**Product:** a small electric flying-wing drone that carries a stabilised camera, for forest-fire crews.

**Who needs it and why**
- Two-person crews need live pictures of a fire front, from places with no runway.

**What it must do**
- Carry 1 kg of payload, cameras included.
- Fly for 90 minutes, cruising at about 70 km/h, with dashes to 100 km/h.
- Aim the video camera all round without a stop, from straight down to 10° below the horizon, at 100°/s or faster.
- Take survey stills straight down.
- Land in a turf clearing 100 m across, ringed by 15 m trees, with the optics unharmed.
- Let a crew member make the propeller dead from outside.

**Limits**
- Take-off mass: 6.5 kg at most.
- Travels ready to fly on a rack 1,800 mm long and 800 mm wide.
- Each battery: 160 Wh at most, the airline limit.
- Stands in summer sun; flies through smoke and light showers.

**What it must fit**
- The crews' elastic catapult: two rings of 4 mm wire, 500 mm apart. It pulls at up to 15 g and lets go at 16 m/s.

**Volume and cost**
- 120 aircraft a year.
- Factory cost: 7,000 euros without the ground station.
- Tooling for the whole aircraft: 40,000 euros.

**Maker**
- A light-aircraft and drone workshop with machining, sheet and wood cutting, forming, printing, welding, bonding, painting and electronics assembly. Regular suppliers do composites, castings, mouldings, pressings, extrusions and textiles.

**Design reasoning**

**What the flight, the catapult and the ground ask**

I take a design mass of 5.5 kg.
- Launch: 5.5 × 9.81 × 15 = 809 N, so 405 N on each of two pulling points.
- Cruise: at a glide ratio of 10 and 55% drive efficiency, 54 N × 19.4 m/s ÷ 10 ÷ 0.55 = 190 W. Ninety minutes take 285 Wh.
- Wing: 0.51 m². At a lift coefficient of 1.0 it stalls near 13 m/s, under the catapult's 16.

**Decisions**

1. **It lands by parachute, on its back.** A glide over 15 m trees at 10 to 1 needs 150 m; the clearing has 100. A 3 m² canopy with a drag coefficient of 1.3 brings 5.5 kg down at 4.75 m/s. Belly down, the camera, which stands 51 mm below the belly, would take the blow. So canopy and bridle sit in the belly and the back takes the ground.

2. **The propeller is in front.** A pusher moves about 0.2 kg some 600 mm aft. The 1.56 kg of batteries would then have to go 77 mm forward, which puts their front corners ahead of the leading edge. With a tractor they fit in a V round the front of the camera.

3. **The wing is one piece.** Plug-in panels would shorten the load, but 1,620 mm already fits the rack. A 14 × 12 mm carbon tube, 890 mm long, is bonded through both roots. On landing an outer panel of about 0.5 kg, centred 0.24 m out, bends it by 0.5 × 418 × 0.24 = 50 N m. Alone, the tube sees 50,000 ÷ 124 = 400 N/mm².

4. **Skins are 1 mm formed ASA on laser-cut birch plywood.** Laminate would be lighter, but eight skins an aircraft are 960 lay-ups a year, each holding a mould through its cure. Moulded foam with 15 mm walls leaves about 36 mm over the batteries, which need 42 with their pads. Forming needs only one-sided tools, which suits the tooling budget, and one tool shapes back, hatch and hatch frame. The wing ribs stand close to keep the skins flat in the sun.

5. **The landing load has its own path.** Foam skids and turf stop the aircraft in 27 mm: 4.75² ÷ 0.054 = 418 m/s², or 43 g, and 1,150 N a skid. Each skid stands over a 5 mm plywood rib that rests in two trestles. A cross beam takes the batteries' 326 N each straight to those ribs. The hatch cuts the back open over the main spar, so a 10 × 1.5 mm carbon strip is the spar's upper flange and the joiner tube its lower one. For an estimated 130 N m over a 62 mm lever on the centreline, the strip carries 2,100 N, or 140 N/mm².

6. **The camera turns in a ball driven directly.** A geared drive with 0.5° of backlash shifts the picture 4 m at 500 m range.
   - Pan: 0.3 kg within a 50 mm radius, brought to 120°/s in 0.1 s, needs under 0.02 N m; the motor gives 0.1. The hollow shaft runs in 6803 and 6802 bearings, with a slip ring in its bore.
   - Tilt: 0.13 kg within 42 mm needs under 0.005 N m; the motor gives 0.04. A 683 bearing carries the far side.
   - The drive stands on four rubber dampers. Two posts stop its sway at 1.2 mm, inside the ball's 2.4 mm gap.

7. **The propeller is 300 mm, folding, on a direct motor.** At 450 rpm/V, 0.75 N m takes about 35 A. The fuse is 40 A and the controller 50 A. The blades meet the collar after 58° of fold, so they cannot lie along the nose. A Hall switch and two magnets let the controller park them level, clear of the ground. A printed former lines the nose and spreads thrust and bridle pull into both skins.

8. **Each elevon has one servo.** Full dynamic pressure at 100 km/h over 479 × 33 mm, acting at mid chord, gives 0.12 N m. An 8.5 mm arm on a 17.7 mm horn doubles the servo's torque to 0.6 N m rated. The hinge is tape, which also seals the gap.

9. **A third servo frees the parachute door.** With 15 N on the catch and friction of 0.3, the 31 mm arm needs 0.14 N m to open; it has 0.3. Drawing a low door shut up the catch's ramp, 1.2 mm in 4, takes about 0.31 N m, within the servo's peak of 0.65. A leaf spring starts the door. Two bridle legs pull 285 N each on a 10 × 8 mm carbon tube, 48.5 mm from its ribs: 13,800 ÷ 58 = 240 N/mm². The third leg runs from the nose under tear-off tape.

10. **There are two batteries of 22.2 V and 7 Ah.** One pack of 311 Wh breaks the airline limit; two hold 155 Wh each. The motor's current runs through a plug under the belly, and pulling it cuts the propeller. A supercapacitor keeps processor, command radio, satellite receiver and latch alive if the supply fails.

11. **Leads keep out of the structure's way.** They cross the main spar in rounded passages and enter the wings through the rib windows. The pitot's hose runs to the autopilot. The tilting camera's lead hangs in a slack loop.

**How the pieces are made**
- Formed and routed: skins, hatch, hatch frame. Formed: parachute tub, blister.
- Laser-cut: plywood frame, flat ASA covers, laminate panel, aluminium hooks and plates, foam.
- Printed in ASA: nose former, mounts, tip ribs, small fittings. They need no tooling at 120 a year.
- Moulded: the ball shell only, for a smooth, tight face.
- Turned or milled: propeller hub, pan drive, heat sink.
- Sawn: spruce elevons and rear strips; fork and cradle from aluminium channel.
- Bought: motors, servos, batteries, cameras, radios, canopy, carbon sections, bearings.

**Order of assembly and service**
1. Bond floor, heat sink, spars, bay ribs and hook ribs into the belly.
2. Fit deck, boards, trestles and parachute bay. The bay's carbon tube slides in from the side, so the end ribs follow it. Then add the spar strip and the nose with its motor.
3. Close the back, pass the joiner through, and build on the wings.
4. Hang the bench-balanced ball on its dampers and close the belly panels.
5. Strap in the batteries, screw down the hatch, and fit the propeller. The arming plug goes in last.

The hatch comes off with ten screws and the ball panel with four turn buttons.

**Check against the brief**
- Take-off mass: 5.5 kg by design, about 6.3 kg with the full payload and the battery it needs, before any strengthening or larger canopy; to be weighed.
- Payload 1 kg: missed at the design mass. The fitted cameras and their drive take about 0.55 kg and bring the aircraft to an estimated 5.45 kg. Another 0.45 kg would make 5.9 kg, and the loads here are worked for 5.5. Launch, canopy and landing loads must be worked anew for the 6.5 kg limit, since stronger parts and a larger canopy may take the 0.2 kg left above 6.3.
- Endurance: missed with the full payload; at 5.5 kg not shown, and to be tested. Cruise takes 285 of 311 Wh, and cameras and radios, at about 13.5 W, another 20. The 6 Wh left is half a minute of climb at 700 W, with no reserve. Autopilot, servos, ball drive and converter losses aren't counted yet. At 5.9 kg the flight takes 306 + 20 = 326 Wh. A third battery of 22.2 V and 3.5 Ah, about 0.39 kg, must be added, and its place and the balance worked out. At the 6.5 kg limit the flight then takes 337 + 20 = 357 of 389 Wh, which is still tight on an assumed glide ratio and drive efficiency, so the ninety minutes must be flown at that mass. First the uncounted loads, the climb and a reserve must fit in the 32 Wh left, or the battery must grow.
- Speeds and catapult release: to be tested, the release at 6.5 kg too, where the stall rises to about 14.3 m/s. At 9,500 rpm the motor has only about 1 V left for its own resistance. The dash must be worked out at the packs' end voltage; a shortfall needs a motor of more rpm/V.
- Rack: met, about 1,620 × 685 mm over the screw heads.
- Batteries: met, 155 Wh each.
- Camera aim: met for the travel, endless in pan and 80° of the tilt's 120°, but the view is partly blocked. At 10° below the horizon the lens's rim lies 0.7 mm below the belly panel. Straight ahead the camera looks through the turning propeller, and the arming lead and the whip aerial each cross a narrow bearing. This stays open: lead and aerial must move, the ball must sit lower, and the crews must be asked about the propeller.
- Camera speed: designed for 120°/s, to be tested.
- Stills: met, through a port in the belly, 18.4 mm clear for an 18 mm lens.
- Landing: to be tested on turf. Opening height and wind drift must be worked out for the 100 m clearing, and so must the bridle's pull at 100 km/h, where the open canopy's full drag is 1,840 N. On rock the 18 mm of foam alone gives at least 64 g. The canopy is packed tightly by hand, and the aircraft must never fly without its hatch.
- Catapult: the rings fit, with 5 mm throats 497 mm apart; the 15 g pull is to be tested. The left ring must drop clear of the aerial blister behind it, or the blister must move.
- Propeller made dead from outside: met, by the plug.
- Sun, smoke and showers: to be tested. The gap round the ball and eight air slots in the back are open, and the belly has drains. The boards need a sealing coat, which isn't in the model yet.
- Cost and tooling: not costed; quotes must be set against the 7,000 and 40,000 euros before release. Formed skins, laser-cut frame, printed fittings and a single injection mould serve them.

**Too little battery and strength for the full kilogram, and a partly blocked view**

The model that follows is still the 5.5 kg aircraft, without the changes asked for under payload, endurance and camera aim. All three hold up its release.

design.py (build123d, millimetres) builds the pieces and their assembly, and ends with product, the parts list, where each made piece names the folder of its shop programs. Its other words: bodies: what moves as one, the first standing still; joins: how the copies of a body hold; joints: a tree, each at 0 in the pose drawn; stops: copies that meet at the end of a range; loops: pins that close a linkage; cables: drawn only; order: each copy with the way it comes from, and how far; show: about six seconds of the product at work; stands: false if it is held, hung or bolted down; bends: pressed aside as the other moves; yearly: how many are made in a year; spec: the ratings, loads, sizes and flows of such a product; drives: what moves each axis; tools: tool points with their payload; balances: it walks, flies, swims or balances. Part 1 of 4:

FILE: design.py
"""Flying wing camera drone: blended body, folding tractor propeller, two elevons, camera ball, belly parachute."""
import math
from bisect import bisect
from functools import cache

from build123d import *


# Aircraft frame: x aft from the spinner's tip, y to the right wing, z up from the flat belly.
# Skins have their own frame, whose z = 0 is the parting between the upper and the lower mould.
SPAN = 1615
FIN_T = 2
TIP_Y = SPAN / 2 - FIN_T
JOINT_Y = 325  # body and wings are formed apart to suit the router's table
SKIN = 1
BOND = 0.1  # glue line
KEEL = 22.5  # belly below the parting at x = 0
INCIDENCE = 1.25  # belly against the parting
FLYING_HEIGHT = 129.4  # the lower blade's tip is at z = 0
AIR = Pos(0, 0, FLYING_HEIGHT)
MOULD = Pos(0, 0, KEEL) * Rot(0, INCIDENCE, 0)

LEADING = [(0, 25), (21, 39), (42, 63), (70, 94), (110, 135), (172, 200), (235, 255), (286, 285), (325, 299), (400, 318)]
TRAILING = [(0, 640), (60, 636), (115, 623), (190, 597), (260, 582), (325, 581), (400, 587)]
CREST = [(0, 70), (70, 64), (150, 46), (235, 29), (325, 21), (400, 19)]
CREST_X = [(0, 335), (150, 350), (325, 385), (400, 400)]
NOSE_RUN = [(0, 24), (10, 30), (21, 42), (42, 53), (90, 55), (150, 56), (235, 82), (325, 105), (400, 110)]
NOSE_RISE = [(0, 17.5), (21, 20), (50, 19), (150, 15), (325, 15), (400, 14)]
BELLY_END = [(0, 574), (115, 566), (200, 530), (275, 499), (325, 462), (400, 420)]
REFLEX = 0.7  # slope at the trailing edge, as a share of the mean slope behind the crest
STATIONS = [JOINT_Y * i / 32 * (0.55 + 0.45 * i / 32) for i in range(33)]  # closer together at the nose

# Outer wing: ruled between the body's end and a washed-out tip, cut off at the elevon's hinge
HINGE_ROOT_X, HINGE_TIP_X = 548, 585
TIP_NOSE = (421, -9)
TIP_CREST = (530, 9)
TIP_HINGE_Z = 6
TIP_SLOPE = -0.1
TIP_NOSE_RUN, TIP_NOSE_R = 14, 4
RIB_POINTS = 26

# Leading edge: tape over the seam, and a strip behind it to which both skins are bonded
EDGE_LAP, EDGE_TAPE_Y = 10, 28
BODY_STRIP, BODY_STRIP_W, BODY_STRIP_T, WING_STRIP_W = (124, 297, 94, 297), 9, 10, 12  # the first one's ends in x and y

WING_FACE = SKIN + BOND  # ribs and spars lie this far under the outer face
HATCH_FACE = 2 * WING_FACE

# Openings of the belly, as (x0, x1, y0, y1)
CORNER_R = 2
SEAM = 0.4
BALL_PANEL = (247, 422, -141, 141)
PANEL_NOTCH = (410, 440, -55, 55)
DOOR = (427, 552, -114, 114)
RADIO_PANEL = (384, 494, -268, -151)
SINK = (133, 181, -20, 20)
PORT_AT, PORT_D = (285, 172), 22
SWITCH_AT, SWITCH_D, SWITCH_L = (239, 43), 6.5, 7
LEAD_AT, LEAD_D = (202, -57), 6
ARMING_AT, ARMING_D = (223, -55), 6
ARMING_SOCKET, ARMING_GRIP = (-10, 5), 14  # a 4 mm bullet socket 15 long, and its plug's sleeve
ARMING_CAP_D, ARMING_CAP_T = 12, 1.4
PITOT_AT, PITOT_D, PITOT_WALL = (311, -200), 3, 0.5
PITOT_PATH, PITOT_BEND = [(0, 12), (0, -6), (-12, -6)], 6
DRAINS, DRAIN_D = [(358, -187), (441, -134)], 3
VENTS, VENT_D = [(56, -24), (56, -7)], 4
VENT_SLIT = (76, 86, 14.4, 17.6)
BUTTONS = [(367, -146, 0), (367, 146, 180), (417, -40, 90), (417, 40, 90)]  # x, y and the way it is turned
BUTTON_R, BUTTON_T, BUTTON_L, BUTTON_BOSS = 10, 1.6, 20, 8
BUTTON_SQUEEZE, BUTTON_RIDGE = 0.2, (7.8, 9.8, 2.4, 0.4)  # the boss is short by so much; the detent's radii, width and height
WAVE_WASHER, WAVE_GAP = (2.7, 6, 0.5), 0.7  # DIN 137 under the screw's head, drawn flat
PANEL_T = 1.5
TONGUES, TONGUE, TONGUE_TIP = (22, 72, 125), (12, 16, 2), (4, 0.8)  # y; the glued foot; reach over the skin and thickness there
PANEL_SWING = 40
RADIO_SCREW_EDGE, RADIO_SCREWS_A_SIDE = 3.5, 5
BLISTER = (428, 486, -255, -219)
BLISTER_H, BLISTER_RIM, BLISTER_T = 15, 4, 0.6
FILM_T = 0.15
TAPES = [(386, 494, -295, -269), (312, 355, -161, -143), (505, 545, -361, -326), (386, 434, -519, -488), (495, 535, -803, -773)]
PATCHES = [(427, 479, 121, 172), (411, 480, 268, 324)]
FOIL = (343, 490, 331, 376)

# Plywood frame
RIB_T, SPAR_T = 3, 4
FLOOR_TOP = WING_FACE + RIB_T
BULKHEAD_X, BULKHEAD_Y = 112, 78
FLOOR_NOSE_X, FLOOR_Y = BULKHEAD_X + RIB_T + BOND, 156
FLOOR_EDGE = [(186, 25), (FLOOR_NOSE_X, 25), (FLOOR_NOSE_X, 38), (130, 57), (165, 92), (238, FLOOR_Y), (376, FLOOR_Y), (376, 275), (494, 275), (501, 264), (501, FLOOR_Y), (545, FLOOR_Y),
              (545, 146), (557, 124)]
FLOOR_BAY = [(254, 58), (300, 104), (300, 134), (404, 134)]
LEDGE, RADIO_LEDGE, DOUBLER_T = 5, 7, 5
SPAR_X, REAR_SPAR_X, REAR_SPAR_Y = 372, 557, 140
SPAR_CAP_W, SPAR_CAP_T, SPAR_CAP_RAMP = 10, 1.5, 60  # a carbon strip is the main spar's upper flange, since the hatch cuts the back open there
SPAR_PASSAGES, SPAR_PASSAGE_R = [(46, 64, 26, 58), (90, 120, 27, 51)], 8  # for the leads, clear of the trestle's posts, as (y0, y1, z0, z1)
BAY_RIB_Y, BAY_RIB_X = 148.5, (330, 545)
HOOK_RIB_Y = 243
WING_RIBS = [JOINT_Y, 384, 440, 494, 580, 635, 690, 745]  # close enough to keep the skins flat in the sun
WING_SPAR_X = (396, 468)
TIP_RIB_T = 8
JOINER_D, JOINER_WALL, JOINER_L = 14, 1, 890
JOINER_AT = (SPAR_X + SPAR_T + BOND + JOINER_D / 2, 16.3)
SLOT_PLAY = 0.2
WEB = 6  # wood left round a lightening hole
RAIL, RAIL_L, DISC_D = 8, 96, 18
DECK_Z = FLOOR_TOP + RAIL
DECK_TOP = DECK_Z + RIB_T
DECK_EDGE = [(250, 53), (300, 103), (255, BAY_RIB_Y - BOND), (SPAR_X - BOND, BAY_RIB_Y - BOND)]  # its two notches stop the packs at launch

# Top hatch over packs, boards, radios, cameras and latch, in the mould's frame
HATCH_OPENING = [(138, 66), (266, 194), (308, 194), (308, 140), (426, 140)]
HATCH_LEDGE, HATCH_FRAME_W = 11, 19
HATCH_FOOT, HATCH_FRAME_FOOT = 21, 16  # the lowest corners of hatch and frame are flat, to stand on while they are trimmed
HATCH_SCREWS = [(132.5, 30), (200, 135.8), (313.5, 180), (431.5, 120), (431.5, 40)]
PAD_D, PAD_T = 10, 5

# Landing on the back: two foam skids on the hatch, each over a rib that rests in two trestles
SKID_Y, SKID_W, SKID_H, SKID_LEAN = 36, 25, 18, 6
SKID_X, SKID_RAMP = (228, 404), (30, 18)
HATCH_RIB_END, HATCH_RIB_T, HATCH_RIB_FOOT, HATCH_RIB_TENON = SPAR_X - SEAM, 5, 57, 12
TRESTLE_X = (DECK_EDGE[0][0] - RAIL / 2 - BOND - SPAR_T, SPAR_X - BOND - SPAR_T)
TRESTLE_POST, TRESTLE_BEAM, TRESTLE_FORK = 14, 18, 6

# Launch hooks
HOOK_X, HOOK_W, HOOK_T = 314, 14, 5
HOOK_DROP, HOOK_FINGER, HOOK_NECK = 9, 4, 7
HOOK_BOLTS, HOOK_BAR = [(HOOK_X + x, 12) for x in (-16, 6, 28)], 12  # 190 N on each at a launch of 15 g

# Tip plates, as (x, z)
FIN = [(443, 11), (608, -64.5), (677, -64.5), (685, -55), (660, 28), (648, 34), (453, 17), (445, 15)]
FIN_SCREWS = [(478, 9.9), (568, 11.7)]
KEYHOLE_L = 8

# Elevons and their linkage, from the hinge line as (aft, up)
ELEVON = [(1, -0.1), (33, -4.2), (33, -5.4), (5, -8.5)]
ELEVON_GAP, ELEVON_THROW = 1.5, 22
HINGE_AXIS = (0.5, 0.15)
TAPE_W, TAPE_T, TAPE_SLOPE = 14, 0.2, 7.3
REAR_STRIP = [(-6.2, -8.2), (-0.2, -7.9), (-0.2, -1.1), (-6.2, -0.4)]
LINK_Y = 543
HORN_T, HORN_PIN, HORN_TAB = 1.5, (6.5, -16.5), (8.5, 18.5, -2.8)  # the tab is square to the elevon's top
SERVO_AT, SERVO_ARM, SERVO_PITCH = (-92, 0.3), 8.5, 0.9
SERVO_BED = 12.8  # the servo's axis over the face that its mount lies on
SERVO_COVER = (438, 488, 504, 557)
ROD_SLOT = (-66, -7, 3.2)
FAIRING = [(-60, 2.4, 2), (-55, 4, 3.8), (-30, 6.8, 8.2), (0, 9.6, 12.4), (11, 10.4, 13.4)]  # aft, half width, depth
FAIRING_WALL = 0.9
CLEVIS_L, CLEVIS_D, CLEVIS_PIN = 15, 4, 1.5

# Wing servo of the 28.5 x 13 x 31 class
SERVO_L, SERVO_W, SERVO_UP, SERVO_DOWN, SERVO_NOSE = 28.5, 13, 6, 20, 6.5
SERVO_EARS, SERVO_HOLES, EAR_T = 39, (-24.75, 9.25), 2
ARM_PLANE, ARM_T = 11.2, 1.6
CLAMP_SCREWS, CLAMP_Y, CLAMP_W, CLAMP_T, CLAMP_DRAW = (-25.5, 10), -17.7, 7, 2, 0.3  # a bar holds the servo up in its mount

# Propeller drive: z runs forward from the nose's end along the thrust line
NOSE_X, DOWN_THRUST = 40, 4.6
FIREWALL_D, FIREWALL_RIM, FIREWALL_SPIGOT, FIREWALL_DEPTH = 43, 1.2, 33, 5
FIREWALL_BORE, FIREWALL_VENT = 10, 6
MOTOR_D, MOTOR_L, MOTOR_SHAFT, MOTOR_PCD = 35, 36, 5, 25
SHAFT_SHOULDER, SHAFT_END, SHAFT_THREAD = 8, 27.5, 8.5  # a nut draws yoke and collar against the shoulder
EYE_D, EYE_T, EYE_REACH, EYE_R, EYE_HOLE, EYE_TURN = 37, 2, 27, 4, 3, 135  # the bridle's eye; the motor's screws clamp the former's ring between it and the firewall
EYE_NOTCH, EYE_SLOT = (44, 50, 9, 24), 10
FORMER_WALL, FORMER_Y, FORMER_L = 1.6, 100, 70  # a liner of the whole nose, bonded to both skins
CHEEK_Y, CHEEK_L = 20, 42  # two walls lead the cooling air along the motor, and keep the leads off its bell
CHEEK_WINDOW, CHEEK_GUSSET = (7, 20), (10, 30)  # over the axis, and length: room for the leads and the eye; a fill under the roof
AIR_SLOT_W, AIR_SLOTS = 6, [(48, 72, 6), (48, 72, 15), (83, 105, 31), (83, 105, 41)]  # x0, x1 and y of two inlets and two outlets a side, in the back
MAGNET_D, MAGNET_T, MAGNET_X, SENSOR_L = 3, 2, 14, 3  # a Hall sensor in the firewall's right vent lets the controller park the blades level
MOTOR_FACE = FIREWALL_DEPTH + EYE_T
COLLAR_Z, COLLAR_R, PILOT_D, PILOT_H = (2, 10), (21, 19.7), 10, 4
COLLAR_BORE, SET_SCREW_Y = MOTOR_SHAFT + 0.02, 11
YOKE_L, YOKE_W, YOKE_T, YOKE_SCREW_X, YOKE_SLOT_X = 53, 14, 10, 9.5, 15
BLADE_PIN, ROOT_W, ROOT_T, ROOT_BORE = (21, 14.5), 8, 7, 3.05  # folding blade root of 8, on a pin of 3
YOKE_PIN_Z = BLADE_PIN[1] - COLLAR_Z[1]
YOKE_SLOT_DEPTH = YOKE_PIN_Z + ROOT_T / 2 + 0.02
SPINNER_BASE, SPINNER_TIP, SPINNER_ARC = (19.4, 10.2), (3.1, 39), 170  # (radius, z), and the radius of its flank
SPINNER_SEAT, SPINNER_BORE, SPINNER_SLOT, SPINNER_POCKET = 31, 4.2, YOKE_W + 0.4, (11, SHAFT_END + 0.5)
# Blade sections: from the pin, forward of it, chord, thickness, pitch
BLADE = [(8, 0, 7.6, 6.4, 50), (16, 2.5, 17, 5, 48), (28, 6.5, 27, 3.6, 38), (50, 9.5, 26, 2.8, 27), (80, 12, 19, 2, 19), (110, 14, 10, 1.3, 14), (129, 15, 2.5, 0.7, 12)]
PROPELLER_TURN = 5

# Camera ball, from its centre
BALL_AT = (312, 0, -5)
BALL_R, BAND_R, BALL_WALL, BALL_RIM, BALL_GAP = 50, 46, 2.4, 18, 2.5
BALL_DRAFT, RIB_DRAFT = 1, 0.6  # the skirt inside the belly flares, for the mould
BAND_DRAFT = 3  # the band flares more, since cavity and core shut on each other in its window
WINDOW_W, WINDOW_T, WINDOW_TOP, WINDOW_LAP = 34, 1, 9, 2
WINDOW_END = 14  # degrees aft of straight down, where its round end begins
FORK_W, FORK_SPAN, FORK_T, FORK_TOP = 28, 80, 4, 31
SHELL_RIBS, SHELL_RIB_T, SHELL_RIB_TOP = [(2.6, 40.3), (14.2, 37.5)], 1.2, 6  # x and y of their inner corners: two bear on each leg of the fork, two hug it
CRADLE_W, CRADLE_SPAN, CRADLE_T, CRADLE_TOP, CRADLE_BORE = 24, 41, 3, 21, 5
CAMERA_W, CAMERA_Z, LENS_D, LENS_Z = 30, (-20, 18), 22, -40
TILT_MOTOR_D, STATOR_SCREW, ROTOR_SCREW, CAMERA_SCREW = 28, 9, 7, 8
TILT_PIN_D, TILT_PIN_HOLE, TILT_RANGE = 8, (7, 10), (-15, 120)  # from the window's end to stowed in the skirt
TILT_MOTOR_L = (FORK_SPAN - CRADLE_SPAN) / 2 - FORK_T
TILT_BEARING, LOWER_BEARING, UPPER_BEARING = (3, 7, 3), (17, 26, 5), (15, 24, 5)  # 683, 6803, 6802
JOURNAL_GRIP, BEARING_FLOAT = 0.006, 0.2  # the pan bearings' inner rings are pressed against shoulders; the lower outer ring finds its own place
COMPOUND = 0.02  # play for retaining compound, on the outer rings and on the tilt axis's pin and bush
TILT_PILOT_L = (1.8, 2.5)  # of the bush in the stator and of the rotor in the cradle, which put the three bearings in line
SHAFT_FLANGE_D, SHAFT_FLANGE_T, SHAFT_PILOT, SHAFT_BORE, SHAFT_PCD = 30, 4, 14, 10, 22
LOWER_BEARING_Z, STACK_Z, CAP_Z, UPPER_BEARING_Z, SHAFT_TOP, CAP_TOP = 36, 47, 61.5, 62.5, 72, 73.5
STATOR_D, STATOR_BORE, STACK_H, WINDING_H = 40, 25.5, 8, 3.6
HOUSING_D, HOUSING_FLANGE_D, HOUSING_PILOT, HOUSING_PCD = 49, 64, 44, 57
CAP_T, CAP_BOSS_D, CAP_PCD, ENCODER_PCD, STATOR_LEAD_PCD = 2.5, 33, 44.5, 28.5, 36.2
SHAFT_PILOT_H, HOUSING_FLANGE_T, STATOR_LEAD_D, BLIND_HOLE = 3, 4, 2.8, (5.5, 8)
CIRCLIP_Z, CIRCLIP_GROOVE = UPPER_BEARING_Z + UPPER_BEARING[2], (14.3, 1.1)
DAMPER_AT, DAMPER_D, DAMPER_H, DAMPER_PLATE_T = (30, 56), 10, 15, 2
DAMPER_PLATE_D, DAMPER_PLATE_EDGE = 100, 7  # widest at the housing's screws, where the ball bends it on landing
DAMPER_PLATE_Z = DECK_TOP + DAMPER_H - BALL_AT[2]
HOUSING_FLANGE_Z = DAMPER_PLATE_Z + DAMPER_PLATE_T
SLIP_RING_D = 8.5
SNUBBER_Y, SNUBBER_D, SNUBBER_H, SNUBBER_PLAY = 61, 8, 18, 1.2  # two posts stop the damper plate before the ball meets its panel

# Parachute bay
TUB_FLANGE, TUB_H, TUB_CROWN, TUB_T, TUB_DRAFT = (424, 556, -120, 120), (64.5, 32.5), 800, 1, 4
LATCH_X, LATCH_ARM, LATCH_BLOCK = 412, 28, (401, 423, -46, 46)
ANCHOR_AT, ANCHOR_D, ANCHOR_WALL, ANCHOR_L, ANCHOR_HOLE = (446, 35), 10, 1, 305, 14  # tube through both bay ribs; it bends clear of the tub as the canopy opens
BRIDLE_Y, FRONT_LEG_Y = 100, 62  # two legs on the tube and one from the nose hang the aircraft level, belly up
DOOR_TOP = SKIN + RIB_T
CATCH_X, CATCH_W, CATCH_RAMP = (434, 446, 462), 12, (4, 1.2)
KICKER_AT, KICKER = (429, -17), (45, 15, 10, 0.5)  # free leg, foot, width, thickness
KICKER_FREE = 10  # bent so many degrees further than it sits: 5 N
KEEPER = (13, 24, 2)
DOOR_TAPE, DOOR_SWING = (542, 562, -110, 110), 180  # the airstream lays the door back on the belly, out of the canopy's way
FRONT_LEG, FRONT_LEG_D = [(58, 24), (130, 52), (242, 154), (424, 160), (424, FRONT_LEG_Y)], 1.2
LEG_TAPE, LEG_TAPES = (14, 18), [(1, 0.08), (1, 0.92), (2, 0.48), (2, 0.94)]  # clear tape that tears free: on which run, and how far along it

# Supply and electronics
PACK, PACK_AT, PACK_SWEEP, PACK_PAD = (140, 74, 34), (219.3, 79.7), 45, (16, 70, 4)
STRAP_X, STRAP_W, STRAP_BRIDGE = 15, 20, (40, 70, 3.6)
CHOCK_L, CHOCK_T, CHOCK_H, CHOCK_PAD = 30, 7, 22, (24, 16, 2)  # round each pack's foremost corner, against the canopy's jerk
SHOE_X, SHOE = -4, (30, 70, 5)  # a padded shoe beside each strap carries the pack when the aircraft is on its back
SHOE_AT = (PACK_AT[0] + SHOE_X * math.cos(math.radians(PACK_SWEEP)), PACK_AT[1] + SHOE_X * math.sin(math.radians(PACK_SWEEP)))
SHOE_Z = FLOOR_TOP + PACK[2] + 2 * PACK_PAD[2]
HATCH_BEAM_X, HATCH_BEAM_Y, HATCH_BEAM_FOOT = SHOE_AT[0] - HATCH_RIB_T / 2, 100, SHOE_Z + SHOE[2]  # from the shoes to the hatch ribs
SINK_BASE, SINK_LIP, SINK_FINS, SINK_FIN_H, SINK_GAP = 2, 3, 10, 2, 2.5
BOARD_T, SPACER_H, BOARD_HOLE_EDGE = 1.6, 3, 4
POWER_BOARD, POWER_AT = (62, 72), (337, 104)
PILOT_BOARD, PILOT_AT = (62, 56), (337, -98)
XT60_PITCH = 7.2
POWER_PLUGS = {"right pack": (-21, 22), "left pack": (-21, 11), "motor": (-21, -22), "switch": (-15, -31.5), "ball": (-6, -31.5), "autopilot": (10, -30.5),
               "still camera": (-5, 31.5), "video": (5, 31.5)}
PILOT_PLUGS = {"power": (9, -23.5), "ball": (-9, 23), "motor": (-26, 12), "pitot": (-12, -16), "left servo": (26.5, -12.5), "right servo": (13, -15.5), "latch": (16, 23.5),
               "modem": (26, 1), "satellite": (26, 13), "shutter": (-26, 0), "backup": (4, 23.5)}
ESC, ESC_AT = (50, 32, 9), 151  # bought modules, as length, width and height
MODEM, BACKUP, TRANSMITTER, CONTROLLER = (52, 32, 11), (42, 30, 6), (56, 40, 12), (26, 38, 7)
SATELLITE, SATELLITE_AT = (28, 28, 7), (288, -172)
SEAT_TOP, SEAT_W, SEAT_SCREW, STILL_D, STILL_FLANGE_T = 12, 38, 15, 30, 2
AERIAL_AT, SMA_D, AERIAL_HOLE = (417, 352), 6.35, 6.5  # SMA, 1/4-36
WHIP_SEAT = -0.06  # its coupling nut bears on the foil
WHIP = [(0, -7), (-1, -16), (-7, -46), (-17, -87), (-23, -103), (-28, -120)]

# Screw heads as (diameter, height)
HEADS = {"ISO4762": {2: (3.8, 2), 3: (5.5, 3)}, "ISO7380": {2.5: (4.7, 1.3), 3: (5.7, 1.65)}, "ISO10642": {2.5: (5.6, 1.55), 3: (6.72, 1.86)},
         "TAPPING": {2.2: (4.2, 1.8)}}
CLEARANCE = {2: 2.4, 2.2: 2.6, 2.5: 2.9, 3: 3.4}
WOOD_PILOT, PLASTIC_PILOT = 1.6, 1.8  # for tapping screws of 2.2
INSERT_D, INSERT_L = 4, 4

HANDS = (-1, 1)  # left, right
BASE = (Align.CENTER, Align.CENTER, Align.MIN)
HANGING = (Align.CENTER, Align.CENTER, Align.MAX)


@cache
def bends_of(line):
    """Second derivatives of the fair curve through a line's points, level at the centre."""
    ys, vs = zip(*line)
    bend = [0.0] * len(ys)
    for _ in range(40):
        bend[0] = 3 * (vs[1] - vs[0]) / ys[1] ** 2 - bend[1] / 2
        for i in range(1, len(ys) - 1):
            a, b = ys[i] - ys[i - 1], ys[i + 1] - ys[i]
            bend[i] = (6 * ((vs[i + 1] - vs[i]) / b - (vs[i] - vs[i - 1]) / a) - a * bend[i - 1] - b * bend[i + 1]) / (2 * (a + b))
    return bend


def fair(line, y):
    y, bend = abs(y), bends_of(tuple(line))
    i = min(bisect([p[0] for p in line], y), len(line) - 1) - 1
    (y0, v0), (y1, v1) = line[i:i + 2]
    t = (y - y0) / (y1 - y0)
    return v0 + t * (v1 - v0) - t * (1 - t) * (y1 - y0) ** 2 / 6 * ((2 - t) * bend[i] + (1 + t) * bend[i + 1])


@cache
def body_row(y):
    return [fair(line, y) for line in (LEADING, TRAILING, CREST, CREST_X, NOSE_RUN, NOSE_RISE, BELLY_END)]


def nose_round(share):
    return math.sqrt(1 - (1 - min(max(share, 0), 1)) ** 3)


def belly(x):
    return x * math.tan(math.radians(INCIDENCE)) - KEEL / math.cos(math.radians(INCIDENCE))


def back_line(x, front, crest, end, slope):
    """The back of a section: a parabola up to the crest, and a reflexed cubic from there to its end."""
    if x < crest[0]:
        return crest[1] - (crest[1] - front[1]) * ((crest[0] - x) / (crest[0] - front[0])) ** 2
    run = end[0] - crest[0]
    t = (x - crest[0]) / run
    return crest[1] + (end[1] - crest[1]) * t * t * (3 - 2 * t) + slope * run * t * t * (t - 1)


def body_z(x, y, side):
    """The body's outer face in the mould's frame; side 1 is the back, -1 the belly."""
    lead, trail, crest, crest_x, run, rise, flat_end = body_row(y)
    nose = nose_round((x - lead) / run)
    if side > 0:
        return nose * back_line(x, (lead, rise), (crest_x, crest), (trail, SKIN), -REFLEX * (crest - SKIN) / (trail - crest_x))
    if x <= flat_end:
        return nose * belly(x)
    t = math.sqrt(0.25 + 2 * (x - flat_end) / (trail - flat_end)) - 0.5
    return belly(x) + t * t * (-SKIN - belly(trail))


def body_point(x, y, side, depth):
    """The point of section y that lies depth under the outer face at x."""
    step, lead = 0.0001, body_row(y)[0]
    if x <= lead + step:
        return lead + depth * math.hypot(1, (body_row(y + step)[0] - lead) / step), 0
    z = body_z(x, y, side)
    along, across = (body_z(x + step, y, side) - z) / step, (body_z(x, y + step, side) - z) / step
    shift = side * depth * math.hypot(1, along, across) / (1 + along * along)
    return x + shift * along, z - shift


def spaced(a, b, count, power=2):
    return [a + (b - a) * (i / count) ** power for i in range(count + 1)]


def tip_z(x, side):
    """The tip section: flat below, with the same depth and slope at the hinge as the root."""
    nose = nose_round((x - TIP_NOSE[0]) / TIP_NOSE_RUN)
    top, low = (body_z(HINGE_ROOT_X, JOINT_Y, s) for s in (1, -1))
    if side > 0:
        z = back_line(x, (TIP_NOSE[0], TIP_NOSE[1] + TIP_NOSE_R), TIP_CREST, (HINGE_TIP_X, TIP_HINGE_Z), TIP_SLOPE)
    else:
        start = TIP_NOSE[1] - TIP_NOSE_R
        z = start + (TIP_HINGE_Z - top + low - start) * ((x - TIP_NOSE[0]) / (HINGE_TIP_X - TIP_NOSE[0])) ** 1.2
    return TIP_NOSE[1] + nose * (z - TIP_NOSE[1])


def tip_point(x, side, depth):
    if x <= TIP_NOSE[0]:
        return x + depth, TIP_NOSE[1]
    z = tip_z(x, side)
    along = (tip_z(x + 0.0001, side) - z) / 0.0001
    shift = side * depth / math.hypot(1, along)
    return x + shift * along, z - shift


@cache
def contour(y, side, depth=0, count=RIB_POINTS):
    """(x, z) along one face of the section at y, from the leading edge aft, in the mould's frame."""
    if abs(y) < JOINT_Y:
        return [body_point(x, y, side, depth) for x in spaced(*body_row(y)[:2], count)]
    return wing_contour(y, side, depth, count)


def wing_contour(y, side, depth=0, count=RIB_POINTS):
    share = (abs(y) - JOINT_Y) / (TIP_Y - JOINT_Y)
    root = [body_point(x, JOINT_Y, side, depth) for x in spaced(body_row(JOINT_Y)[0], HINGE_ROOT_X, count)]
    tip = [tip_point(x, side, depth) for x in spaced(TIP_NOSE[0], HINGE_TIP_X, count)]
    return [(a + (c - a) * share, b + (d - b) * share) for (a, b), (c, d) in zip(root, tip)]


def to_aircraft(x, z):
    c, s = math.cos(math.radians(INCIDENCE)), math.sin(math.radians(INCIDENCE))
    return x * c + z * s, KEEL + z * c - x * s


def between(line, x):
    """The value at x on a line of points that rise in x."""
    i = min(max(bisect([p[0] for p in line], x), 1), len(line) - 1)
    (x0, z0), (x1, z1) = line[i - 1:i + 1]
    return z0 + (z1 - z0) * (x - x0) / (x1 - x0)


def level(x, y, side, depth=0):
    """Height in the aircraft's frame of the back (1) or belly (-1), depth under the outer face."""
    return between([to_aircraft(*p) for p in contour(abs(y), side, depth, 160)], x)


def curve(points, y):
    return Edge.make_spline([Vector(x, y, z) for x, z in points], parameters=list(range(len(points))))


def body_edges(y, side, depth):
    lead, trail, _, _, run, _, flat_end = body_row(abs(y))
    runs = [spaced(lead, trail, 34)] if side > 0 else [spaced(lead, lead + run, 10), [lead + run, flat_end], spaced(flat_end, trail, 6, 1.5)]
    return [curve([body_point(x, abs(y), side, depth) for x in xs], y) for xs in runs]


def closed(outer, inner):
    """A skin's section from its two faces."""
    return Wire([*outer, Edge.make_line(outer[-1] @ 1, inner[-1] @ 1), *inner[::-1], Edge.make_line(inner[0] @ 0, outer[0] @ 0)])


def across():
    return [-y for y in STATIONS[:0:-1]] + STATIONS


@cache
def body_shell(side, outer=0, inner=SKIN):
    return Solid.make_loft([closed(body_edges(y, side, outer), body_edges(y, side, inner)) for y in across()])


@cache
def wing_shell(hand, side, outer=0, inner=SKIN):
    return Solid.make_loft([closed(*([curve(wing_contour(y, side, d), hand * y)] for d in (outer, inner))) for y in (JOINT_Y + BOND, TIP_Y)], ruled=True)


# ---- Places

THRUST = MOULD * Pos(NOSE_X, 0, 0) * Rot(0, -DOWN_THRUST - 90, 0)
BALL = Pos(BALL_AT)
HINGE_ROOT = to_aircraft(HINGE_ROOT_X, body_z(HINGE_ROOT_X, JOINT_Y, 1))
HINGE_TIP = to_aircraft(HINGE_TIP_X, TIP_HINGE_Z)
HINGE_SWEEP = math.degrees(math.atan2(HINGE_TIP[0] - HINGE_ROOT[0], TIP_Y - JOINT_Y))
SPAR_SWEEP = math.atan2(WING_SPAR_X[1] - WING_SPAR_X[0], TIP_Y - TIP_RIB_T - JOINT_Y - RIB_T)
WING_STRIP_Y = (JOINT_Y + RIB_T + SEAM, TIP_Y - TIP_RIB_T - 3.5)
ROD_L = math.dist((SERVO_AT[0], SERVO_AT[1] - SERVO_ARM), HORN_PIN)
ROD_DIP = math.degrees(math.atan2(SERVO_AT[1] - SERVO_ARM - HORN_PIN[1], HORN_PIN[0] - SERVO_AT[0]))
TUB_ROOM = (DOOR[0] + LEDGE, DOOR[1] - LEDGE, DOOR[2] + LEDGE, DOOR[3] - LEDGE)
LATCH_EARS_Z = FLOOR_TOP + RAIL + EAR_T
LATCH_ARM_TOP = LATCH_EARS_Z - ARM_PLANE + ARM_T / 2


def hinge(hand, y=LINK_Y):
    """On the elevon's hinge line: x aft, y along the hinge, z up."""
    root, tip = Vector(HINGE_ROOT[0], hand * JOINT_Y, HINGE_ROOT[1]), Vector(HINGE_TIP[0], hand * TIP_Y, HINGE_TIP[1])
    along = (tip - root).normalized() * hand
    aft = along.cross(Vector(0, 0, 1)).normalized()
    return Plane(root + (tip - root) * ((y - JOINT_Y) / (TIP_Y - JOINT_Y)), aft, aft.cross(along)).location


def hinge_run(y):
    return (y - LINK_Y) / math.cos(math.radians(HINGE_SWEEP))


def servo_bay(hand):
    """On the servo's axis in the plane of its arm, lying with the lower skin."""
    return hinge(hand) * Pos(SERVO_AT[0], 0, SERVO_AT[1]) * Rot(0, -SERVO_PITCH, 0)


def wing_servo(hand):
    return servo_bay(hand) * Rot(-90 * hand, 0, 0) * Pos(0, 0, -ARM_PLANE)


def push_rod(hand):
    """On the servo arm's pin, x along the rod."""
    return hinge(hand) * Pos(SERVO_AT[0], 0, SERVO_AT[1] - SERVO_ARM) * Rot(0, ROD_DIP, 0)


def fairing_place(hand):
    """Tangent to the lower skin at the middle of the fairing's base, z downward."""
    middle = FAIRING[0][0] / 2
    near = [(hinge(hand) * Pos(middle + step, 0, 0)).position for step in (-5, 0, 5)]
    low = [level(p.X, p.Y, -1) - p.Z for p in near]
    return hinge(hand) * Pos(middle, 0, low[1] - BOND / 2) * Rot(0, -math.degrees(math.atan2(low[2] - low[0], 10)), 0) * Pos(-middle, 0, 0) * Rot(180, 0, 0)


def on_body(x, y, side, depth=0):
    """In the mould's frame, square to the skin, z outward."""
    z = body_z(x, y, side)
    out = Vector(z - body_z(x + 0.01, y, side), z - body_z(x, y + 0.01, side), 0.01).normalized() * side
    return Plane(Vector(x, y, z) - out * depth, z_dir=out).location


def hatch_screws(depth=0):
    return [on_body(x, hand * y, 1, depth) for x, y in HATCH_SCREWS for hand in HANDS]


def upright(y):
    """A flat piece drawn as (x, z), with its thickness running from y toward the left."""
    return Pos(0, y, 0) * Rot(90, 0, 0)


def rib_place(hand, y, thick=RIB_T):
    return upright(y + thick if hand > 0 else -y)


def crosswise(x):
    """A flat piece drawn as (y, z), with its thickness running aft from x."""
    return Plane.YZ.offset(x).location


def wing_spar_place(hand):
    along = Vector(math.sin(SPAR_SWEEP), hand * math.cos(SPAR_SWEEP), 0)
    return Plane((WING_SPAR_X[0], hand * (JOINT_Y + RIB_T), 0), along, along.cross(Vector(0, 0, 1))).location * Pos(0, 0, -SPAR_T / 2)


def wing_spar_x(y):
    return WING_SPAR_X[0] + (y - JOINT_Y - RIB_T) * math.tan(SPAR_SWEEP)


def wing_strip_rear(hand, y):
    """On the rear face of the wing's edge strip, in the mould's frame."""
    x, z = wing_contour(y, 1)[0]
    return Vector(x + WING_STRIP_W, hand * y, z)


def wing_strip_place(hand):
    """At the root end of that face: x along it, z forward."""
    root, tip = (wing_strip_rear(hand, y) for y in WING_STRIP_Y)
    return Plane(root, tip - root, Vector(0, 0, hand).cross(tip - root)).location


def behind_wing_strip(y):
    rear = wing_strip_rear(1, y)
    return to_aircraft(rear.X, rear.Z + WING_STRIP_W / 2)[0] + BOND


def behind_edge(y, width):
    """The x that lies so far behind the body's leading edge, measured square to it."""
    return body_row(y)[0] + width * math.hypot(1, body_row(y + 0.5)[0] - body_row(y - 0.5)[0])


def skid_place(hand):
    """Square to the back, with the skid's height measured from the middle of its foot."""
    return Pos(0, hand * SKID_Y, level(sum(SKID_X) / 2, SKID_Y, 1)) * Rot(-hand * SKID_LEAN, 0, 0) * upright(SKID_W / 2)


def chock_place(hand):
    """On the floor at a pack's foremost corner, with the pack toward x and y."""
    return pack_place(hand) * Pos(-PACK[0] / 2, hand * PACK[1] / 2, 0) * Rot(0, 0, -45 - 45 * hand)


def leg_tape_place(run, share):
    a, b = (Vector(p) for p in FRONT_LEG[run:run + 2])
    return Plane(a + (b - a) * share, b - a, (0, 0, -1)).location


def pack_place(hand):
    return Pos(PACK_AT[0], hand * PACK_AT[1], FLOOR_TOP) * Rot(0, 0, hand * PACK_SWEEP)


def ring(diameter, count, start=45):
    return [(diameter / 2 * math.cos(a), diameter / 2 * math.sin(a)) for a in (math.radians(start + 360 * i / count) for i in range(count))]


def corners(x, y):
    return [(i * x, j * y) for i in HANDS for j in HANDS]


def snubbers():
    return [(0, hand * SNUBBER_Y) for hand in HANDS]


def board_holes(size, at=(0, 0)):
    return [(at[0] + x, at[1] + y) for x, y in corners(size[0] / 2 - BOARD_HOLE_EDGE, size[1] / 2 - BOARD_HOLE_EDGE)]


def radio_screws():
    x0, x1, y0, y1 = grown(RADIO_PANEL, -RADIO_SCREW_EDGE)
    last = RADIO_SCREWS_A_SIDE - 1
    return [(x0 + (x1 - x0) * i / last, y0 + (y1 - y0) * j / last) for i in range(last + 1) for j in range(last + 1) if {i, j} & {0, last}]


# ---- Outlines

def grown(box, by):
    return box[0] - by, box[1] + by, box[2] - by, box[3] + by


def middle_of(box):
    return (box[0] + box[1]) / 2, (box[2] + box[3]) / 2


def handed(box, hand):
    return (*box[:2], *sorted(hand * y for y in box[2:]))


def both_sides(half):
    return [(x, -y) for x, y in half] + half[::-1]


def oblong(box, radius=0):
    with BuildSketch() as sketch:
        with Locations(middle_of(box)):
            Rectangle(box[1] - box[0], box[3] - box[2])
        if radius:
            fillet(sketch.vertices(), radius)
    return sketch.sketch


def disc(at, diameter):
    with BuildSketch() as sketch:
        with Locations(at):
            Circle(diameter / 2)
    return sketch.sketch


def rounded(points, radius=0):
    turn = sum(a[0] * b[1] - a[1] * b[0] for a, b in zip(points, points[1:] + points[:1]))
    with BuildSketch() as sketch:
        Polygon(*(points if turn > 0 else points[::-1]), align=None)
        if radius:
            fillet(sketch.vertices(), radius)
    return sketch.sketch


def prism(sketch, low, high):
    return Solid.extrude(sketch.face().moved(Pos(0, 0, low)), (0, 0, high - low))


def turned(profile):
    """A half section (radius, z) to revolve about z."""
    return Plane.XZ * rounded(profile)


def ball_panel_outline(gap=0):
    with BuildSketch() as sketch:
        add(oblong(grown(BALL_PANEL, -gap)))
        add(oblong(grown(PANEL_NOTCH, gap)), mode=Mode.SUBTRACT)
        fillet(sketch.vertices(), CORNER_R)
    return sketch.sketch


def hatch_outline(by):
    with BuildSketch() as sketch:
        add(rounded(both_sides(HATCH_OPENING)))
        if by:
            offset(amount=by, kind=Kind.INTERSECTION)
        fillet(sketch.vertices(), 2 * CORNER_R + by / 2)
    return sketch.sketch


def hook_slot(hand):
    return handed(grown((HOOK_X - HOOK_W / 2, HOOK_X + HOOK_W / 2, HOOK_RIB_Y + RIB_T, HOOK_RIB_Y + RIB_T + HOOK_T), 0.6), hand)


def belly_openings():
    return [ball_panel_outline(), *(oblong(box, CORNER_R) for box in (DOOR, RADIO_PANEL, grown(SINK, 0.7))), disc(PORT_AT, PORT_D),
            *(oblong(box, 1.5) for box in (VENT_SLIT, EYE_NOTCH, hook_slot(-1), hook_slot(1)))]


def belly_holes():
    return [(SWITCH_AT, SWITCH_D), (LEAD_AT, LEAD_D), (ARMING_AT, ARMING_D), (PITOT_AT, PITOT_D + SLOT_PLAY),
            *((at, DRAIN_D) for at in DRAINS), *((button[:2], CLEARANCE[2.2]) for button in BUTTONS)]


def wing_openings(hand):
    front, rear, width = ROD_SLOT
    at = hinge(hand).position
    slot = Pos(at.X, at.Y) * Rot(0, 0, -hand * HINGE_SWEEP) * oblong((front, rear, -width / 2, width / 2), 1.5)
    return [oblong(handed(SERVO_COVER, hand), CORNER_R), slot, *([disc(AERIAL_AT, AERIAL_HOLE)] if hand > 0 else [])]


def air_slots():
    return [oblong(handed((x0, x1, y - AIR_SLOT_W / 2, y + AIR_SLOT_W / 2), hand), CORNER_R) for x0, x1, y in AIR_SLOTS for hand in HANDS]


def nose_cut():
    return Solid.make_box(80, 80, 30, Plane((-40, -40, 0))).moved(MOULD.inverse() * THRUST)


def cut_through(sketch):
    """An opening of the belly, in the mould's frame."""
    return prism(sketch, -10, 14).moved(MOULD.inverse())


def inside(places, depth=WING_FACE):
    """The lowest and highest point that a plate can have at all of these (x, y)."""
    return max(level(x, y, -1, WING_FACE) for x, y in places), min(level(x, y, 1, depth) for x, y in places)


def nose_of(y):
    return to_aircraft(*contour(y, 1, WING_FACE, 160)[0])[0] + 1


def web(*edges):
    """A plate's outline from runs of points, each a line or a fair curve, joined by straight steps."""
    runs = [Edge.make_spline([Vector(p) for p in run]) if len(run) > 2 else Edge.make_line(*run) for run in edges]
    steps = [Edge.make_line(a @ 1, b @ 0) for a, b in zip(runs, runs[1:] + runs[:1])]
    face = Face(Wire(runs + steps))
    return face if face.normal_at().Z > 0 else -face


def rib_outline(y, thick, end, start=0):
    xs = spaced(max(nose_of(y), nose_of(y + thick), start), end, 24)
    room = [inside([(x, y), (x, y + thick)]) for x in xs]
    return web([(x, z[0]) for x, z in zip(xs, room)], [(x, z[1]) for x, z in zip(xs, room)][::-1])


def lightening(at, length, places, floor=0):
    """A slot at mid height that leaves a web above and below."""
    low, high = inside(places)
    low = max(low, floor)
    height = min(round(high - low - 2 * WEB), length - 2)
    with BuildSketch() as sketch:
        with Locations((at, round(low + high) / 2)):
            SlotOverall(length, height)
    return sketch.sketch


def rib_windows(y, windows, floor=0):
    return [lightening(x, length, [(x + way * length * 0.35, y) for way in HANDS], floor) for x, length in windows]


def rear_strip_x(y):
    return hinge(1, y).position.X + REAR_STRIP[0][0] - BOND


# ---- Skins

def make_back():
    with BuildPart() as back:
        add(body_shell(1))
        add(nose_cut(), mode=Mode.SUBTRACT)
        add([prism(opening, 5, 80) for opening in (hatch_outline(HATCH_LEDGE), *air_slots())], mode=Mode.SUBTRACT)
    return back.part


def make_belly():
    with BuildPart() as skin:
        add(body_shell(-1))
        split(bisect_by=Plane.XY.offset(-BOND), keep=Keep.BOTTOM)
        add([nose_cut(), *(cut_through(opening) for opening in belly_openings() + [disc(*hole) for hole in belly_holes()])], mode=Mode.SUBTRACT)
        with Locations(*(on_body(x, y, -1) for x, y in VENTS)):
            Cylinder(VENT_D / 2, 6, mode=Mode.SUBTRACT)
    return skin.part


def hatch_sheet(outer, reach, opening=False):
    with BuildPart() as sheet:
        add(body_shell(1, outer, outer + SKIN))
        add(prism(hatch_outline(reach), 5, 80), mode=Mode.INTERSECT)
        if opening:
            add(prism(hatch_outline(0), 5, 80), mode=Mode.SUBTRACT)
        with Locations(*hatch_screws()):
            Cylinder(CLEARANCE[3] / 2, 10, mode=Mode.SUBTRACT)
    return sheet.part


def make_hatch():
    with BuildPart() as hatch:
        add(hatch_sheet(0, HATCH_LEDGE - SEAM))
        split(bisect_by=Plane.XY.offset(HATCH_FOOT))
    return hatch.part


def make_hatch_frame():
    with BuildPart() as frame:
        add(hatch_sheet(WING_FACE, HATCH_FRAME_W, opening=True))
        split(bisect_by=Plane.XY.offset(HATCH_FRAME_FOOT))
    return frame.part


def make_hatch_pad():
    with BuildPart() as pad:
        Cylinder(PAD_D / 2, PAD_T, align=HANGING)
        Cylinder(INSERT_D / 2, PAD_T, align=HANGING, mode=Mode.SUBTRACT)
    return pad.part


def make_hatch_rib():
    ends = (HATCH_BEAM_X + HATCH_RIB_T + BOND, HATCH_RIB_END)
    top = [(x, inside([(x, SKID_Y + HATCH_RIB_T / 2)], WING_FACE + BOND / 2)[1]) for x in spaced(*ends, 8, 1)]
    with BuildPart() as rib:
        with BuildSketch():
            add(web([(x, HATCH_RIB_FOOT) for x in ends], top[::-1]))
            add(oblong((HATCH_BEAM_X, ends[0], HATCH_RIB_FOOT, HATCH_RIB_FOOT + HATCH_RIB_TENON)))
        extrude(amount=HATCH_RIB_T)
    return rib.part


def make_hatch_beam():
    """Takes the packs' weight to the ribs and the skids on landing, past straps and floor."""
    ends, slot = (-HATCH_BEAM_Y, HATCH_BEAM_Y), HATCH_RIB_T + SLOT_PLAY
    top = [(y, inside([(HATCH_BEAM_X, y)], WING_FACE + BOND / 2)[1]) for y in spaced(*ends, 12, 1)]
    with BuildPart() as beam:
        with BuildSketch():
            add(web([(y, HATCH_BEAM_FOOT) for y in ends], top[::-1]))
            with Locations(*((hand * SHOE_AT[1], SHOE_Z + SHOE[2] / 2) for hand in HANDS)):
                Rectangle(HATCH_RIB_T, SHOE[2])
            with Locations(*((hand * SKID_Y, HATCH_RIB_FOOT + HATCH_RIB_TENON / 2) for hand in HANDS)):
                Rectangle(slot, HATCH_RIB_TENON + SLOT_PLAY, mode=Mode.SUBTRACT)
        extrude(amount=HATCH_RIB_T)
    return beam.part


def make_pack_shoe():
    """Spreads the beam's push over a pad; its mortise is square, so that it suits either pack."""
    slot = HATCH_RIB_T + SLOT_PLAY
    with BuildPart() as shoe:
        with BuildSketch():
            RectangleRounded(*SHOE[:2], LEDGE)
            Rectangle(slot, slot, rotation=PACK_SWEEP, mode=Mode.SUBTRACT)
        extrude(amount=SHOE[2])
    return shoe.part


def make_skid():
    """Crushes to take the landing, and is the grip that lifts the hatch."""
    (front, rear), middle = SKID_X, level(sum(SKID_X) / 2, SKID_Y, 1)
    foot = [(x, level(x, SKID_Y, 1) - middle) for x in spaced(front, rear, 8, 1)]
    with BuildPart() as skid:
        with BuildSketch() as outline:
            add(web(foot, [(rear - SKID_RAMP[1], SKID_H), (front + SKID_RAMP[0], SKID_H)]))
            fillet(outline.vertices().group_by(Axis.Y)[-1], SKID_H)
        extrude(amount=SKID_W)
    return skid.part


def wing_skin(hand, side):
    with BuildPart() as skin:
        add(wing_shell(hand, side))
        if side < 0:
            add([cut_through(opening) for opening in wing_openings(hand)], mode=Mode.SUBTRACT)
    return skin.part


def make_left_upper_skin():
    return wing_skin(-1, 1)


def make_right_upper_skin():
    return wing_skin(1, 1)


def make_left_lower_skin():
    return wing_skin(-1, -1)


def make_right_lower_skin():
    return wing_skin(1, -1)


def make_film(box, radius=1, hole=None):
    """Adhesive film that lies on the underside."""
    x0, x1, y0, y1 = grown(box, 0.5)
    face = lambda y, depth: [curve([(x, level(x, y, -1, depth)) for x in spaced(x0, x1, 10, 1)], y)]
    with BuildPart() as film:
        add(Solid.make_loft([closed(face(y, -FILM_T - 0.02), face(y, -0.02)) for y in spaced(y0, y1, 4, 1)]))
        add(prism(oblong(box, radius), -10, 20), mode=Mode.INTERSECT)
        if hole:
            add(prism(disc(*hole), -10, 20), mode=Mode.SUBTRACT)
    return film.part


def edge_tape(sections, ruled):
    """Tape round the leading edge; each section is its y and a function that gives a face's points."""
    lap = lambda y, face, depth: [curve(face(1, depth)[:0:-1] + face(-1, depth), y)]
    with BuildPart() as tape:
        add(Solid.make_loft([closed(lap(y, face, -FILM_T - BOND / 2), lap(y, face, -BOND / 2)) for y, face in sections], ruled=ruled))
    return tape.part


def body_edge_tape(hand):
    face = lambda y: lambda side, depth: [body_point(x, y, side, depth) for x in spaced(body_row(y)[0], behind_edge(y, EDGE_LAP), 6)]
    return edge_tape([(hand * y, face(y)) for y in spaced(EDGE_TAPE_Y, JOINT_Y, 24, 1.3)], ruled=False)


def wing_edge_tape(hand):
    face = lambda y: lambda side, depth: wing_contour(y, side, depth)[:7]
    return edge_tape([(hand * y, face(y)) for y in (JOINT_Y + BOND, TIP_Y - BOND)], ruled=True)


def make_left_body_edge_tape():
    return body_edge_tape(-1)


def make_right_body_edge_tape():
    return body_edge_tape(1)


def make_left_wing_edge_tape():
    return wing_edge_tape(-1)


def make_right_wing_edge_tape():
    return wing_edge_tape(1)


# ---- Frame

def make_floor():
    with BuildPart() as floor:
        with BuildSketch():
            add(rounded(both_sides(FLOOR_EDGE)))
            add([rounded(both_sides(FLOOR_BAY), LEDGE), oblong(TUB_ROOM, LEDGE), oblong(grown(RADIO_PANEL, -RADIO_LEDGE), CORNER_R)], mode=Mode.SUBTRACT)
            add(oblong((455, 487, 168, 261), LEDGE), mode=Mode.SUBTRACT)
            # room for the latch arm, the bridle's front leg, the kicker spring, the switch and the arming leads
            add(rounded([(LATCH_X - 9, KICKER_AT[1]), (TUB_ROOM[0] + 1, KICKER_AT[1]), (TUB_ROOM[0] + 1, LATCH_ARM - 2), (LATCH_X + 12, LATCH_ARM + 4), (LATCH_X - 9, LATCH_ARM + 4)]), mode=Mode.SUBTRACT)
            add(oblong((DOOR[0], TUB_ROOM[0] + 1, FRONT_LEG_Y - 3, FRONT_LEG_Y + 3)), mode=Mode.SUBTRACT)
            add(oblong((KICKER_AT[0] - 2, TUB_ROOM[0] + 1, KICKER_AT[1] - 7, KICKER_AT[1] + 7)), mode=Mode.SUBTRACT)
            add(disc(SWITCH_AT, 13), mode=Mode.SUBTRACT)
            add(rounded([(LEAD_AT[0] - 7, LEAD_AT[1] - 7), (ARMING_AT[0] + 7, LEAD_AT[1] - 7), (ARMING_AT[0] + 7, -22), (LEAD_AT[0] - 7, -22)], LEDGE), mode=Mode.SUBTRACT)
            add(disc(DRAINS[1], 8), mode=Mode.SUBTRACT)
            for y in TONGUES:
                room = grown((BALL_PANEL[0] - TONGUE_TIP[0] - SEAM, BALL_PANEL[0] + TONGUE[0] + 1, y - TONGUE[1] / 2, y + TONGUE[1] / 2), 1)
                add([oblong(handed(room, hand), 1) for hand in HANDS], mode=Mode.SUBTRACT)
            with Locations(*radio_screws(), *(button[:2] for button in BUTTONS)):
                Circle(WOOD_PILOT / 2, mode=Mode.SUBTRACT)
        extrude(amount=RIB_T)
    return floor.part

def make_panel_doubler():
    """Gives the radio panel's screws their length of thread."""
    x0, x1, y0, _ = grown(RADIO_PANEL, 2)
    with BuildPart() as doubler:
        with BuildSketch():
            add(oblong((x0, x1, y0, -BAY_RIB_Y - RIB_T - BOND), CORNER_R))
            add(oblong(grown(RADIO_PANEL, -RADIO_LEDGE), CORNER_R), mode=Mode.SUBTRACT)
            with Locations(*radio_screws()):
                Circle(PLASTIC_PILOT / 2, mode=Mode.SUBTRACT)
        extrude(amount=DOUBLER_T)
    return doubler.part


def make_button_block():
    """In the corner of bay rib and spar, for a turn button's screw."""
    x, y, _ = BUTTONS[1]
    with BuildPart() as block:
        with BuildSketch():
            add(oblong((x + BOND - SPAR_X, SPAR_X - BOND - x, y + BOND - BAY_RIB_Y, 5)))
            Circle(PLASTIC_PILOT / 2, mode=Mode.SUBTRACT)
        extrude(amount=RAIL)
    return block.part


def lap_height(x, y):
    return round(sum(inside([(x, y)])) / 2)


def spar_cap_z(y):
    """The cap's upper face: under the hatch frame, and beyond it faired up to the back."""
    share = min(max((abs(y) - HATCH_OPENING[-1][1] - HATCH_FRAME_W) / SPAR_CAP_RAMP, 0), 1)
    return inside([(SPAR_X, y), (SPAR_X + SPAR_CAP_W, y)], HATCH_FACE + (WING_FACE - HATCH_FACE) * share * share * (3 - 2 * share))[1]


def spar_cap_line(drop=0):
    return [(y, spar_cap_z(y) - drop) for y in spaced(JOINT_Y - RIB_T, RIB_T - JOINT_Y, 40, 1)]


def make_spar_cap():
    """A straight strip, sprung down onto the spar's edge as it is bonded."""
    with BuildPart() as cap:
        with BuildSketch():
            add(web(spar_cap_line(SPAR_CAP_T)[::-1], spar_cap_line()))
        extrude(amount=SPAR_CAP_W)
    return cap.part


def make_main_spar():
    end, step, lap = JOINT_Y - RIB_T, FLOOR_Y + SLOT_PLAY, BAY_RIB_Y + RIB_T / 2
    foot = inside([(SPAR_X, end), (SPAR_X + SPAR_T, end)])[0]
    with BuildPart() as spar:
        with BuildSketch():
            add(web([(-end, foot), (-step, WING_FACE)], [(-step, FLOOR_TOP), (step, FLOOR_TOP)], [(step, WING_FACE), (end, foot)],
                    spar_cap_line(SPAR_CAP_T + BOND)))
            for hand in HANDS:
                add([oblong((*sorted((hand * y0, hand * y1)), z0, z1), SPAR_PASSAGE_R) for y0, y1, z0, z1 in SPAR_PASSAGES], mode=Mode.SUBTRACT)
                add(oblong((hand * lap - (RIB_T + SLOT_PLAY) / 2, hand * lap + (RIB_T + SLOT_PLAY) / 2, lap_height(SPAR_X, lap), 90)), mode=Mode.SUBTRACT)
        extrude(amount=SPAR_T)
    return spar.part


def cross_wall(x, reach, holes):
    ys = spaced(-reach, reach, 20, 1)
    room = [inside([(x, y), (x + RIB_T, y)]) for y in ys]
    with BuildPart() as wall:
        with BuildSketch():
            add(web([(y, z[0]) for y, z in zip(ys, room)], [(y, z[1]) for y, z in zip(ys, room)][::-1]))
            add([lightening(y, length, [(x + RIB_T, abs(y) + length / 3)]) for y, length in holes], mode=Mode.SUBTRACT)
        extrude(amount=RIB_T)
    return wall.part


def make_nose_bulkhead():
    return cross_wall(BULKHEAD_X, BULKHEAD_Y, [(0, 76)])


def make_rear_spar():
    return cross_wall(REAR_SPAR_X + BOND, REAR_SPAR_Y, [(0, 60), (-75, 60), (75, 60)])


def make_bay_rib():
    (start, end), frame = BAY_RIB_X, HATCH_OPENING[-1][0] + HATCH_FRAME_W + 2
    top = lambda a, b, depth: [(x, inside([(x, BAY_RIB_Y), (x, BAY_RIB_Y + RIB_T)], depth)[1]) for x in spaced(a, b, 8, 1)]
    with BuildPart() as rib:
        with BuildSketch():
            add(web([(start, FLOOR_TOP), (end, FLOOR_TOP)], top(end, frame, WING_FACE), top(frame, start, HATCH_FACE)))
            add(rib_windows(BAY_RIB_Y, [(351, 26), (414, 36), (490, 48)], FLOOR_TOP), mode=Mode.SUBTRACT)
            add(oblong((SPAR_X - SLOT_PLAY / 2, SPAR_X + SPAR_T + SLOT_PLAY / 2, 0, lap_height(SPAR_X, BAY_RIB_Y + RIB_T / 2))), mode=Mode.SUBTRACT)
            add(oblong((SPAR_X - SLOT_PLAY, SPAR_X + SPAR_CAP_W + SLOT_PLAY, spar_cap_z(BAY_RIB_Y + RIB_T) - SPAR_CAP_T - BOND, 90)), mode=Mode.SUBTRACT)
            add([disc(JOINER_AT, JOINER_D + SLOT_PLAY + BOND), disc(ANCHOR_AT, ANCHOR_D + SLOT_PLAY)], mode=Mode.SUBTRACT)
        extrude(amount=RIB_T)
    return rib.part


def make_hook_rib():
    with BuildPart() as rib:
        with BuildSketch():
            add(rib_outline(HOOK_RIB_Y, RIB_T, SPAR_X - BOND, behind_edge(HOOK_RIB_Y + RIB_T, BODY_STRIP_W) + SEAM))
            with Locations(*HOOK_BOLTS):
                Circle(CLEARANCE[3] / 2, mode=Mode.SUBTRACT)
        extrude(amount=RIB_T)
    return rib.part


def body_edge_strip(hand):
    """Fills the nose between the bulkhead and the end rib, and holds the two skins in register."""
    def section(y):
        inner = contour(y, -1, WING_FACE, 160)[40:0:-1] + contour(y, 1, WING_FACE, 160)[:40]
        nose = curve([(between([p[::-1] for p in inner], z), z) for z in spaced(-BODY_STRIP_T / 2, BODY_STRIP_T / 2, 8, 1)], hand * y)
        rear = [Vector(behind_edge(y, BODY_STRIP_W), hand * y, side * BODY_STRIP_T / 2) for side in HANDS]
        return closed([nose], [Edge.make_line(*rear)])
    with BuildPart() as strip:
        add(Solid.make_loft([section(y) for y in spaced(*BODY_STRIP[2:], 14, 1)]))
        for x, keep in zip(BODY_STRIP, (Keep.TOP, Keep.BOTTOM)):
            split(bisect_by=Plane.YZ.offset(x), keep=keep)
    return strip.part


def make_left_body_edge_strip():
    return body_edge_strip(-1)


def make_right_body_edge_strip():
    return body_edge_strip(1)


def trestle(foot):
    """Two posts, each with a fork for a hatch rib; the leads pass between them."""
    inner, outer, top = SKID_Y - TRESTLE_POST / 2, SKID_Y + TRESTLE_POST / 2, HATCH_RIB_FOOT + TRESTLE_FORK
    slot = HATCH_RIB_T / 2 + SLOT_PLAY
    with BuildPart() as frame:
        with BuildSketch():
            add(rounded([(y, z) for z, y in both_sides([(foot, SKID_Y + 1), (foot + 6, outer), (top, outer)])]))
            add(oblong((-inner, inner, foot + TRESTLE_BEAM, top + WEB), WEB), mode=Mode.SUBTRACT)
            for hand in HANDS:
                fork = both_sides([(HATCH_RIB_FOOT - BOND, slot), (top - 2, slot), (top, slot + 1.5)])
                add(rounded([(hand * SKID_Y + y, z) for z, y in fork]), mode=Mode.SUBTRACT)
        extrude(amount=SPAR_T)
    return frame.part


def make_front_trestle():
    return trestle(FLOOR_TOP)


def make_rear_trestle():
    return trestle(DECK_TOP)


def make_launch_hook():
    """Open to the rear: the catapult's carriage pushes on its neck."""
    front, rear = HOOK_X - HOOK_W / 2, HOOK_X + HOOK_W / 2
    throat, (first, height), (last, _) = HOOK_DROP - HOOK_FINGER, HOOK_BOLTS[0], HOOK_BOLTS[-1]
    with BuildPart() as hook:
        with BuildSketch() as outline:
            add([oblong((front, rear, -HOOK_DROP, height)), oblong(grown((first, last, height, height), HOOK_BAR / 2))])
            fillet(outline.vertices(), CORNER_R)
            add(oblong((front + HOOK_NECK, rear + HOOK_W, -throat, 0), throat / 2 - 0.1), mode=Mode.SUBTRACT)
            with Locations(*HOOK_BOLTS):
                Circle(CLEARANCE[3] / 2, mode=Mode.SUBTRACT)
        extrude(amount=HOOK_T)
    return hook.part


def joint_rib(y, end):
    with BuildPart() as rib:
        with BuildSketch():
            add(rib_outline(y, RIB_T, end))
            add([*rib_windows(JOINT_Y, [(344, 38), (440, 54), (496, 38)]), disc(JOINER_AT, JOINER_D + SLOT_PLAY)], mode=Mode.SUBTRACT)
        extrude(amount=RIB_T)
    return rib.part


def make_end_rib():
    return joint_rib(JOINT_Y - RIB_T, HINGE_ROOT_X + 18)


def make_root_rib():
    return joint_rib(JOINT_Y, HINGE_ROOT_X - SLOT_PLAY)
